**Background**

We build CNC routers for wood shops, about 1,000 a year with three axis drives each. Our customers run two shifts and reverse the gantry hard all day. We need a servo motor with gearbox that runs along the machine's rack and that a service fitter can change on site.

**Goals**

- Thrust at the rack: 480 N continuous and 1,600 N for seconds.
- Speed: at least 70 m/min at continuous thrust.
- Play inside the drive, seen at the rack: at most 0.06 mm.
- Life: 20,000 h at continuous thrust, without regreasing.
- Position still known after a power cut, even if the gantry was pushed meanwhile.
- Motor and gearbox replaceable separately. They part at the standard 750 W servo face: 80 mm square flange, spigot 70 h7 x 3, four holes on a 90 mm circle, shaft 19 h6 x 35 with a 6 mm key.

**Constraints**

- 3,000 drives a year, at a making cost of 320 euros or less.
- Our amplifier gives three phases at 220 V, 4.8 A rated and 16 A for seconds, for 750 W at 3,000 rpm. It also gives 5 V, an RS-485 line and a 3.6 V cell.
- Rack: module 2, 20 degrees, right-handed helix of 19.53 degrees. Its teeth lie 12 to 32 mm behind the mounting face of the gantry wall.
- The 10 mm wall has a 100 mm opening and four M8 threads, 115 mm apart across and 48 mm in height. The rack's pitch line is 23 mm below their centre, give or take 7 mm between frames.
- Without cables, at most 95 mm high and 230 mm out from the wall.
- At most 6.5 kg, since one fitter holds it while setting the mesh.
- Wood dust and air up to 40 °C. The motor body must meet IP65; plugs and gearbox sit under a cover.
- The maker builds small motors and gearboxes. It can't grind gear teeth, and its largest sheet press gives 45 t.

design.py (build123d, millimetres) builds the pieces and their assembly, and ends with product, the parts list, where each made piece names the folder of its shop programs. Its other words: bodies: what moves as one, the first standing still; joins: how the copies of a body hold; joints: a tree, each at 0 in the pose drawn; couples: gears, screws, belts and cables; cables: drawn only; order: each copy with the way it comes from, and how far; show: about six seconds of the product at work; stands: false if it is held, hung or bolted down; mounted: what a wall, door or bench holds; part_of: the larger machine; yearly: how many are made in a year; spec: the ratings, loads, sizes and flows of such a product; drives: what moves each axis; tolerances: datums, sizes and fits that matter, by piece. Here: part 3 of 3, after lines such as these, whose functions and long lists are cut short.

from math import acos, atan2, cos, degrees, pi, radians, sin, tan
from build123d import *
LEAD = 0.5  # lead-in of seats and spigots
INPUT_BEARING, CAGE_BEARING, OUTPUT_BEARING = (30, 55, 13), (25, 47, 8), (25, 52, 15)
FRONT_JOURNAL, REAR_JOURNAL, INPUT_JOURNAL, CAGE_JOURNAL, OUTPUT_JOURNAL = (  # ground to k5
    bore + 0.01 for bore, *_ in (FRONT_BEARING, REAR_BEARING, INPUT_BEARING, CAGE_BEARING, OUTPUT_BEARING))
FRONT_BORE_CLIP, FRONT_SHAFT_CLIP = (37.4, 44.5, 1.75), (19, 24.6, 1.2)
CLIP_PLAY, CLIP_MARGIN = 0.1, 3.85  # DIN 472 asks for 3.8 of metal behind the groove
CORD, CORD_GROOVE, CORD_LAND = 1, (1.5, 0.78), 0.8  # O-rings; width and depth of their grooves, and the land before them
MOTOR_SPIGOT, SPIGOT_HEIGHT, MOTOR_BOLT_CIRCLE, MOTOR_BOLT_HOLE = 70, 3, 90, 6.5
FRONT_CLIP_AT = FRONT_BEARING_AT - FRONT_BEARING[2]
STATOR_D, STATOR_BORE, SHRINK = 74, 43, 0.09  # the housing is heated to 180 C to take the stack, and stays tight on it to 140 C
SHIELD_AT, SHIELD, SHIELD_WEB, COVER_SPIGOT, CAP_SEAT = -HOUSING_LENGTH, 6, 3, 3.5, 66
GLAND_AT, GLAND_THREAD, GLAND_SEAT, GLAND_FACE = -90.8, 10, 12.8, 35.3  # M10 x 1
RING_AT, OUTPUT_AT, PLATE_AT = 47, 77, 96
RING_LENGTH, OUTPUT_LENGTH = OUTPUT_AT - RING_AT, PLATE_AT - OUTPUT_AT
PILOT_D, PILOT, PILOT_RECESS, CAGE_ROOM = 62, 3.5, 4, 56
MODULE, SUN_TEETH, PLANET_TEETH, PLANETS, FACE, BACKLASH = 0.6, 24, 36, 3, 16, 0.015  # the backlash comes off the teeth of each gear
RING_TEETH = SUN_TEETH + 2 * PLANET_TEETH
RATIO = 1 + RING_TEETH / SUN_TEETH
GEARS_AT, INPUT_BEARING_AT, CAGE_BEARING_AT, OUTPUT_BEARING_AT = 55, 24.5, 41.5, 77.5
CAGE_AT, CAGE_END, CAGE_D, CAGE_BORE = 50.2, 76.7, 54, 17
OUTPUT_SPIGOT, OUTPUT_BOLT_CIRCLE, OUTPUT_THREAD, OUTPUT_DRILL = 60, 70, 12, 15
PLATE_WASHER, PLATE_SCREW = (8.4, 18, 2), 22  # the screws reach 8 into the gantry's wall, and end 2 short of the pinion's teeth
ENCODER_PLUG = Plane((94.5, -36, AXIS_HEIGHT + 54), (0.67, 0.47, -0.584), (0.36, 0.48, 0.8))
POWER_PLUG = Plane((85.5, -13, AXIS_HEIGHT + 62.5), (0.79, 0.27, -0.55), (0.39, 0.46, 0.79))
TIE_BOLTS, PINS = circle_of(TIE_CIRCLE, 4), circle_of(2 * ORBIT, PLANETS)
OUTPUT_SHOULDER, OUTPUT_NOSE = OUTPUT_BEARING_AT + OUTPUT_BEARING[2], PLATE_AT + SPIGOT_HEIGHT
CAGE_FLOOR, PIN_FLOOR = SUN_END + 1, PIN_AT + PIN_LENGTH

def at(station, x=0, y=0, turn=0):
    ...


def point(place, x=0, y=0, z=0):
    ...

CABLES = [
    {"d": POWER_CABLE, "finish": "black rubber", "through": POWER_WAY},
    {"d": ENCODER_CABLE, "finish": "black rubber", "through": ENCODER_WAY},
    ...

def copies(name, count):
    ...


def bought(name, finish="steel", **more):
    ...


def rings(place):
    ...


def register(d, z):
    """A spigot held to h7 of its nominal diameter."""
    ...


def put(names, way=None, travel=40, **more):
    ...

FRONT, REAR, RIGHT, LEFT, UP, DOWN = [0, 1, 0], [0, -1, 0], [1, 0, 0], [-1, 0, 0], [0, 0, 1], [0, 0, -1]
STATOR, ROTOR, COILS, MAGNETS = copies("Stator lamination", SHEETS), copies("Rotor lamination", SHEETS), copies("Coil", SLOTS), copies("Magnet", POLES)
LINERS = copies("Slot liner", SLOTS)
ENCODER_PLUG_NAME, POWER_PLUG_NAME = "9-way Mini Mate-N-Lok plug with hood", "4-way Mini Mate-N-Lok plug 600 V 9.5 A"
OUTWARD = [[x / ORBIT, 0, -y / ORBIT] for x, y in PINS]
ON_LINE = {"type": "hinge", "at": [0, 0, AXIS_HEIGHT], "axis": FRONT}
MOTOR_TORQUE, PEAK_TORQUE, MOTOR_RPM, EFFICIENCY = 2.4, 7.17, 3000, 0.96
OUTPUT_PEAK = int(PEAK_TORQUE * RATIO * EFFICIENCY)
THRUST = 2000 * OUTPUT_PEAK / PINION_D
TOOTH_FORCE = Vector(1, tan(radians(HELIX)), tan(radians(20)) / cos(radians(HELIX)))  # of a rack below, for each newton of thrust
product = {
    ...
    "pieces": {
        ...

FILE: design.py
        **{name: bought(f"ISO4762 {size}", "blackened steel") for name, size in (
            ("Shield screw", "M3x10"), ("Cap screw", "M3x20"), ("Encoder screw", "M2x6"), ("Outlet screw", "M2x6"), ("Motor screw", "M5x20"), ("Collar screw", "M5x20"),
            ("Adapter screw", "M4x45"), ("Housing screw", "M4x25"), ("Gearbox screw", "M6x20"), ("Pinion screw", "M6x20"))},
        "Plate screw": bought(f"ISO4762 M8x{PLATE_SCREW}", "blackened steel", hosted=True),
        "Plate lock washer": bought("captive lock washer DIN 7980 M8", "blackened steel"),
        "Cap washer": bought("captive lock washer DIN 7980 M3", "blackened steel"),
        "Motor washer": bought("captive lock washer DIN 7980 M5", "blackened steel"),
        "Pinion lock washer": bought("captive lock washer DIN 7980 M6", "blackened steel"),
        "Plate washer": bought("washer 8.4 x 18 x 2", "zinc steel"),
        "Board socket": bought("JST GH socket SM07B-GHS-TB", "white plastic", material="PA6"),
        "Encoder lead plug": bought("JST GH plug GHR-07V-S", "white plastic", material="PA6"),
        "Encoder gland": bought("cable gland M10 x 1 IP68", "black plastic", material="PA6", threads=[{"male": True, "d": GLAND_THREAD, "pitch": 1, "from": [0, 0, 0], "to": [0, 0, -5]}]),
        "Cable grommet": bought("sleeve grommet for 6.4 mm cable", "black rubber", material="rubber NBR"),
        "Cable anchor": bought("strain relief crimp ring for 6.4 mm cable", "aluminium", material="aluminium 6061-T6"),
        "Lead bush": bought("insulating cable bush for a 7 mm hole", "black rubber", material="silicone"),
        "Access plug": bought("rubber blanking plug 14", "black rubber", material="rubber NBR"),
        "Rating label": bought("self-adhesive polyester label 30 x 38.5", "#c4c4c8 plastic", material="PET", flexible=True),
        "Warning label": bought("self-adhesive polyester warning label", "white plastic", material="PET", flexible=True),
        "Gearbox label": bought("self-adhesive polyester label 16 x 30", "#c4c4c8 plastic", material="PET", flexible=True),
        "Encoder plug hood": bought(ENCODER_PLUG_NAME, "black plastic", material="PA6"),
        "Encoder plug body": bought(ENCODER_PLUG_NAME, "clear", material="PA6"),
        "Encoder contact": bought(ENCODER_PLUG_NAME, "gold", material="brass C260"),
        "Encoder harness socket": bought("9-way Mini Mate-N-Lok socket of the router's harness", "black plastic", material="PA6"),
        "Power plug shell": bought(POWER_PLUG_NAME, "black plastic", material="PA6"),
        "Power plug body": bought(POWER_PLUG_NAME, "#e2e2e8 plastic", material="PA6"),
        "Power contact": bought(POWER_PLUG_NAME, "gold", material="brass C260"),
        "Power harness socket": bought("4-way Mini Mate-N-Lok socket of the router's harness", "black plastic", material="PA6"),
        "Cable sleeve": bought("heat-shrink sleeve 7 x 9", "black rubber", material="PVC"),
        "Cable ferrule": bought("crimp ferrule 4.6 x 5", "tin", material="copper"),
        "Cable tie": bought("cable tie 3 x 100", "black plastic", material="PA6", flexible=True),
    },
    "tolerances": {
        # The groove for the housing's circlip may lie as far off as the clip has play
        "Motor housing": {"features": [register(MOTOR_SPIGOT, SPIGOT_HEIGHT / 2), {"at": [FRONT_BORE_CLIP[1] / 2 - LEAD, 0, FRONT_CLIP_AT], "place": CLIP_PLAY}]},
        "Rear shield": {"features": [register(STATOR_D, COVER_SPIGOT - CORD_LAND)]},
        "Adapter": {"features": [register(PILOT_D, RING_AT + PILOT - CORD_LAND)]},
        "Output housing": {"features": [register(PILOT_D, CORD_LAND - PILOT), register(OUTPUT_SPIGOT, OUTPUT_LENGTH + SPIGOT_HEIGHT / 2)]},
        # The pin holes set the planets' centres, and grip the smallest pin
        "Carrier": {"datums": [[-OUTPUT_BEARING[0] / 2 - 2, 0, OUTPUT_BEARING_AT - CAGE_AT], [-OUTPUT_JOURNAL / 2, 0, OUTPUT_SHOULDER - CAGE_AT]],
                    "features": [{"at": [*p, z], "size": "H6", "position": 0.02} for p in PINS for z in (2, PIN_FLOOR - CAGE_AT - 2)]},
    },
    "bodies": {
        "frame": ["Mounting plate-1"],
        "output": ["Carrier-1", *copies("Planet pin", PLANETS), *copies("Thrust washer", 2 * PLANETS), "Cage bearing inner ring-1", "Output bearing inner ring-1",
                   "Output key-1", "Pinion-1", "End washer-1", "Pinion lock washer-1", "Pinion screw-1"],
        "rotor": ["Motor shaft-1", *ROTOR, *MAGNETS, *copies("Balance ring", 2), "Rotor band-1", "Front bearing inner ring-1", "Rear bearing inner ring-1", "Front shaft circlip-1", "Motor key-1",
                  "Magnet hub-1", "Hub set screw-1", "Encoder magnet-1", "Sun shaft-1", "Clamp collar-1", "Collar screw-1", "Collar pin-1", "Input bearing inner ring-1", "Input shaft circlip-1"],
        **{f"planet {k}": [f"Planet-{k}", f"Needle cage-{k}"] for k in range(1, PLANETS + 1)},
    },
    "joins": [
        # Screws without a lock washer, and the set screw, are set in threadlocker, which also seals the outlet's four through holes; it is listed as no join
        *[[a, b, "glue"] for stack in (STATOR, ROTOR) for a, b in zip(stack, stack[1:])],
        *[[sheet, "Motor housing-1", "press"] for sheet in STATOR[:-3]],  # shrunk in; the three front sheets lie over the relief at the shoulder
        ["Stator pin-1", "Motor housing-1", "press"],
        *[[sheet, "Motor shaft-1", "glue"] for sheet in (ROTOR[0], ROTOR[-1])],
        *[[magnet, other, "glue"] for magnet in MAGNETS for other in ("Balance ring-1", "Rotor band-1")],
        *[[ring, "Motor shaft-1", "glue"] for ring in copies("Balance ring", 2)],
        # The coils are wound tight round both insulators, and the resin then bonds all that it runs round
        *[["Stator resin-1", other, "glue"] for other in ("Motor housing-1", *COILS, *LINERS)],
        ["Insulator-1", STATOR[-1], "glue"], ["Insulator-2", STATOR[0], "glue"],
        *[[coil, insulator, "glue"] for coil in COILS for insulator in copies("Insulator", 2)],
        *[[coil, "Wiring board-1", "solder"] for coil in COILS],
        *[[f"{place} bearing inner ring-1", shaft, "press"] for place, shaft in (
            ("Front", "Motor shaft-1"), ("Rear", "Motor shaft-1"), ("Input", "Sun shaft-1"), ("Cage", "Carrier-1"), ("Output", "Carrier-1"))],
        *[[f"{place} bearing outer ring-1", seat, "press"] for place, seat in (("Front", "Motor housing-1"), ("Input", "Adapter-1"), ("Output", "Output housing-1"))],
        ["Front bore circlip-1", "Motor housing-1", "snap"], ["Front shaft circlip-1", "Motor shaft-1", "snap"],
        ["Input bore circlip-1", "Adapter-1", "snap"], ["Input shaft circlip-1", "Sun shaft-1", "snap"],
        ["Motor shaft seal-1", "Motor housing-1", "press"], ["Output seal-1", "Output housing-1", "press"],
        ["Encoder magnet-1", "Magnet hub-1", "glue"], ["Board socket-1", "Encoder board-1", "solder"],
        ["Encoder lead plug-1", "Board socket-1", "press"], ["Encoder harness socket-1", "Encoder plug body-1", "press"], ["Power harness socket-1", "Power plug body-1", "press"],
        ["Cable grommet-1", "Power outlet-1", "snap"], ["Lead bush-1", "Motor housing-1", "press"], ["Lead bush-2", "Rear shield-1", "press"], ["Access plug-1", "Adapter-1", "press"],
        ["Clamp collar-1", "Sun shaft-1", "clamp"], ["Sun shaft-1", "Motor shaft-1", "clamp"], ["Collar pin-1", "Clamp collar-1", "press"],
        ["Pinion-1", "Carrier-1", "press"],  # warmed to 120 C and pressed home; the fit alone carries four times the peak torque
        *[[pin, "Carrier-1", "press"] for pin in copies("Planet pin", PLANETS)],
        ["Rating label-1", "Motor housing-1", "glue"], ["Warning label-1", "Encoder cap-1", "glue"], ["Gearbox label-1", "Ring gear-1", "glue"],
    ],
    "joints": [
        {"name": "output", "on": "frame", "moves": "output", **ON_LINE},
        {"name": "rotor", "on": "frame", "moves": "rotor", **ON_LINE},
        *[{"name": f"planet {k + 1}", "type": "hinge", "on": "output", "moves": f"planet {k + 1}", "at": point(at(GEARS_AT + FACE / 2, *p)), "axis": FRONT} for k, p in enumerate(PINS)],
    ],
    "couples": [
        *[{"follows": f"planet {k}", "drive": "output", "ratio": -RING_TEETH / PLANET_TEETH, "between": [f"Planet-{k}", "Ring gear-1"]} for k in range(1, PLANETS + 1)],
        {"follows": "rotor", "drive": "output", "ratio": RATIO, "between": ["Sun shaft-1", "Planet-1"]},
    ],
    "drives": [{"joint": "output", "by": ["Coil-1", "Magnet-1"], "rated": round(MOTOR_TORQUE * RATIO * EFFICIENCY, 1), "peak": OUTPUT_PEAK,
                "speed": 6 * MOTOR_RPM / RATIO, "brake": False}],
    "cables": CABLES,
    "order": [
        {"group": "stator", "steps": [
            put(STATOR[0]), *[put(sheet, FRONT, 5) for sheet in STATOR[1:]],
            put("Insulator-1", FRONT, 25), put("Insulator-2", REAR, 25), put(LINERS, REAR, 45), put(COILS, in_place="wound"), put("Wiring board-1", REAR, 10)]},
        {"group": "rotor", "steps": [
            put("Motor shaft-1"), put("Balance ring-1", REAR, 65), *[put(sheet, REAR, 60) for sheet in ROTOR], put(MAGNETS, REAR, 60), put("Balance ring-2", REAR, 30),
            put("Rotor band-1", in_place="wound"), put(rings("Rear"), REAR, 25)]},
        {"group": "shield", "steps": [
            put("Rear shield-1"), put("Lead bush-2", REAR, 15), put("Wave washer-1", FRONT, 15), put("Housing O-ring-1", FRONT, 10), put("Cap O-ring-1", REAR, 15)]},
        {"group": "encoder", "steps": [put("Encoder board-1"), put("Board socket-1", FRONT, 6)]},
        {"group": "outlet", "steps": [put("Power outlet-1"), put("Cable grommet-1", FRONT, 10), put("Cable anchor-1", LEFT, 14)]},
        {"group": "cap", "steps": [put("Encoder cap-1"), put("Encoder gland-1", RIGHT, 12)]},  # with the gland's nut slack the cap slides back along its cable, clear of the lead's plug
        {"group": "motor", "steps": [
            put("Motor housing-1"), put("Stator pin-1", RIGHT, 8), put("@stator", REAR, 55), put("Stator resin-1", in_place="poured"),
            put(rings("Front"), REAR, 70), put("Front bore circlip-1", REAR, 60),
            put("Lead bush-1", RIGHT, 6), put("Outlet gasket-1", RIGHT, 10), put("@outlet", RIGHT, 10), put(copies("Outlet screw", 4), RIGHT, 20),
            put("@rotor", REAR, 110), put("Front shaft circlip-1", FRONT, 42), put("Motor shaft seal-1", FRONT, 40), put("Motor key-1", RIGHT, 10),
            put("@shield", REAR, 25), put(copies("Shield screw", 4), REAR, 15),
            put("Earth washer-1", REAR, 15), put("Earth lug-1", REAR, 15), put("Earth screw-1", REAR, 20),
            put("Magnet hub-1", REAR, 15), put("Hub set screw-1", RIGHT, 8), put("Encoder magnet-1", REAR, 8),
            put("@encoder", REAR, 12), put(copies("Encoder screw", 3), REAR, 10), put("Encoder lead plug-1", RIGHT, 6),
            put("@cap", REAR, 25), put(copies("Cap washer", 4), REAR, 20), put(copies("Cap screw", 4), REAR, 25),
            put("Rating label-1", UP, 5), put("Warning label-1", REAR, 5)]},
        *[{"group": f"planet {k}", "steps": [put(f"Planet-{k}"), put(f"Needle cage-{k}", REAR, 20)]} for k in range(1, PLANETS + 1)],
        # The carrier stands on its shaft. A greased washer, the planet and the second washer are laid on each other in the window, and the pin's nose lines them up
        {"group": "carrier", "steps": [
            put("Carrier-1"),
            *[step for k, way in enumerate(OUTWARD, 1) for step in (
                put(f"Thrust washer-{2 * k}", way, 25), put(f"@planet {k}", way, 25), put(f"Thrust washer-{2 * k - 1}", way, 25), put(f"Planet pin-{k}", REAR, 35))],
            put(rings("Cage"), REAR, 12)]},
        {"group": "input", "steps": [put("Sun shaft-1"), put(rings("Input"), REAR, 35), put("Input shaft circlip-1", REAR, 22)]},
        # The collar's screw is nipped up on the sleeve, and drawn tight through the adapter's side once the motor is on
        {"group": "collar", "steps": [put("Clamp collar-1"), put("Collar pin-1", DOWN, 18), put("Collar screw-1", RIGHT, 25)]},
        {"group": "adapter", "steps": [
            put("Adapter-1"), put("@input", REAR, 75), put("Input bore circlip-1", REAR, 28), put("@collar", REAR, 25),
            put("Gearbox O-ring-1", FRONT, 8), put("Output shim-1", FRONT, 15)]},
        put("Output housing-1"), put("Gearbox O-ring-2", REAR, 8), put(rings("Output"), REAR, 22), put("@carrier", REAR, 70), put("Output seal-1", FRONT, 48),
        # The pinion goes on while the carrier's rear end is still open to an anvil, so that no bearing takes the force
        put("Output key-1", RIGHT, 10), put("Pinion-1", FRONT, 40), put("End washer-1", FRONT, 8), put("Pinion lock washer-1", FRONT, 8), put("Pinion screw-1", FRONT, 25),
        put("Ring gear-1", REAR, 40), put(copies("Housing screw", 4), FRONT, 35), put("Gear grease-1", REAR, 10), put("@adapter", REAR, 35), put(copies("Adapter screw", 4), REAR, 60),
        put("Gearbox label-1", RIGHT, 5), put("@motor", REAR, 40), put(copies("Motor washer", 4), REAR, 80), put(copies("Motor screw", 4), REAR, 90),
        put("Access plug-1", RIGHT, 15),
        put("Mounting plate-1", FRONT, 60), put(copies("Gearbox screw", 4), FRONT, 25),
        put(copies("Plate washer", 4), REAR, 10), put(copies("Plate lock washer", 4), REAR, 10), put(copies("Plate screw", 4), REAR, 30),
        put("Cable sleeve-1", list(ENCODER_PLUG.z_dir), 15), put(["Encoder plug hood-1", "Encoder plug body-1", *copies("Encoder contact", 9)], RIGHT, 40), put("Encoder harness socket-1", list(ENCODER_PLUG.z_dir), 15),
        put("Cable ferrule-1", list(POWER_PLUG.z_dir), 10), put(["Power plug shell-1", "Power plug body-1", *copies("Power contact", 4)], FRONT, 30), put("Power harness socket-1", list(POWER_PLUG.z_dir), 15),
        put("Cable tie-1", in_place="tied"),
    ],
    "show": [{"move": {"output": 720}, "seconds": 2.5}, {"move": {"output": -360}, "seconds": 2.5}, {"move": {"output": 0}, "seconds": 1}],
    "spec": {
        "grams": 5500,
        "volts": 220, "watts": 750, "ip": 65,  # the motor's ratings; the gearbox and the free plugs are less tight
        "loads": [{"joint": "output", "newton_metres": OUTPUT_PEAK}, {"on": "Pinion-1", "newtons": round(THRUST * TOOTH_FORCE.length, -1), "way": [round(v, 2) for v in TOOTH_FORCE.normalized()]}],
    },
}
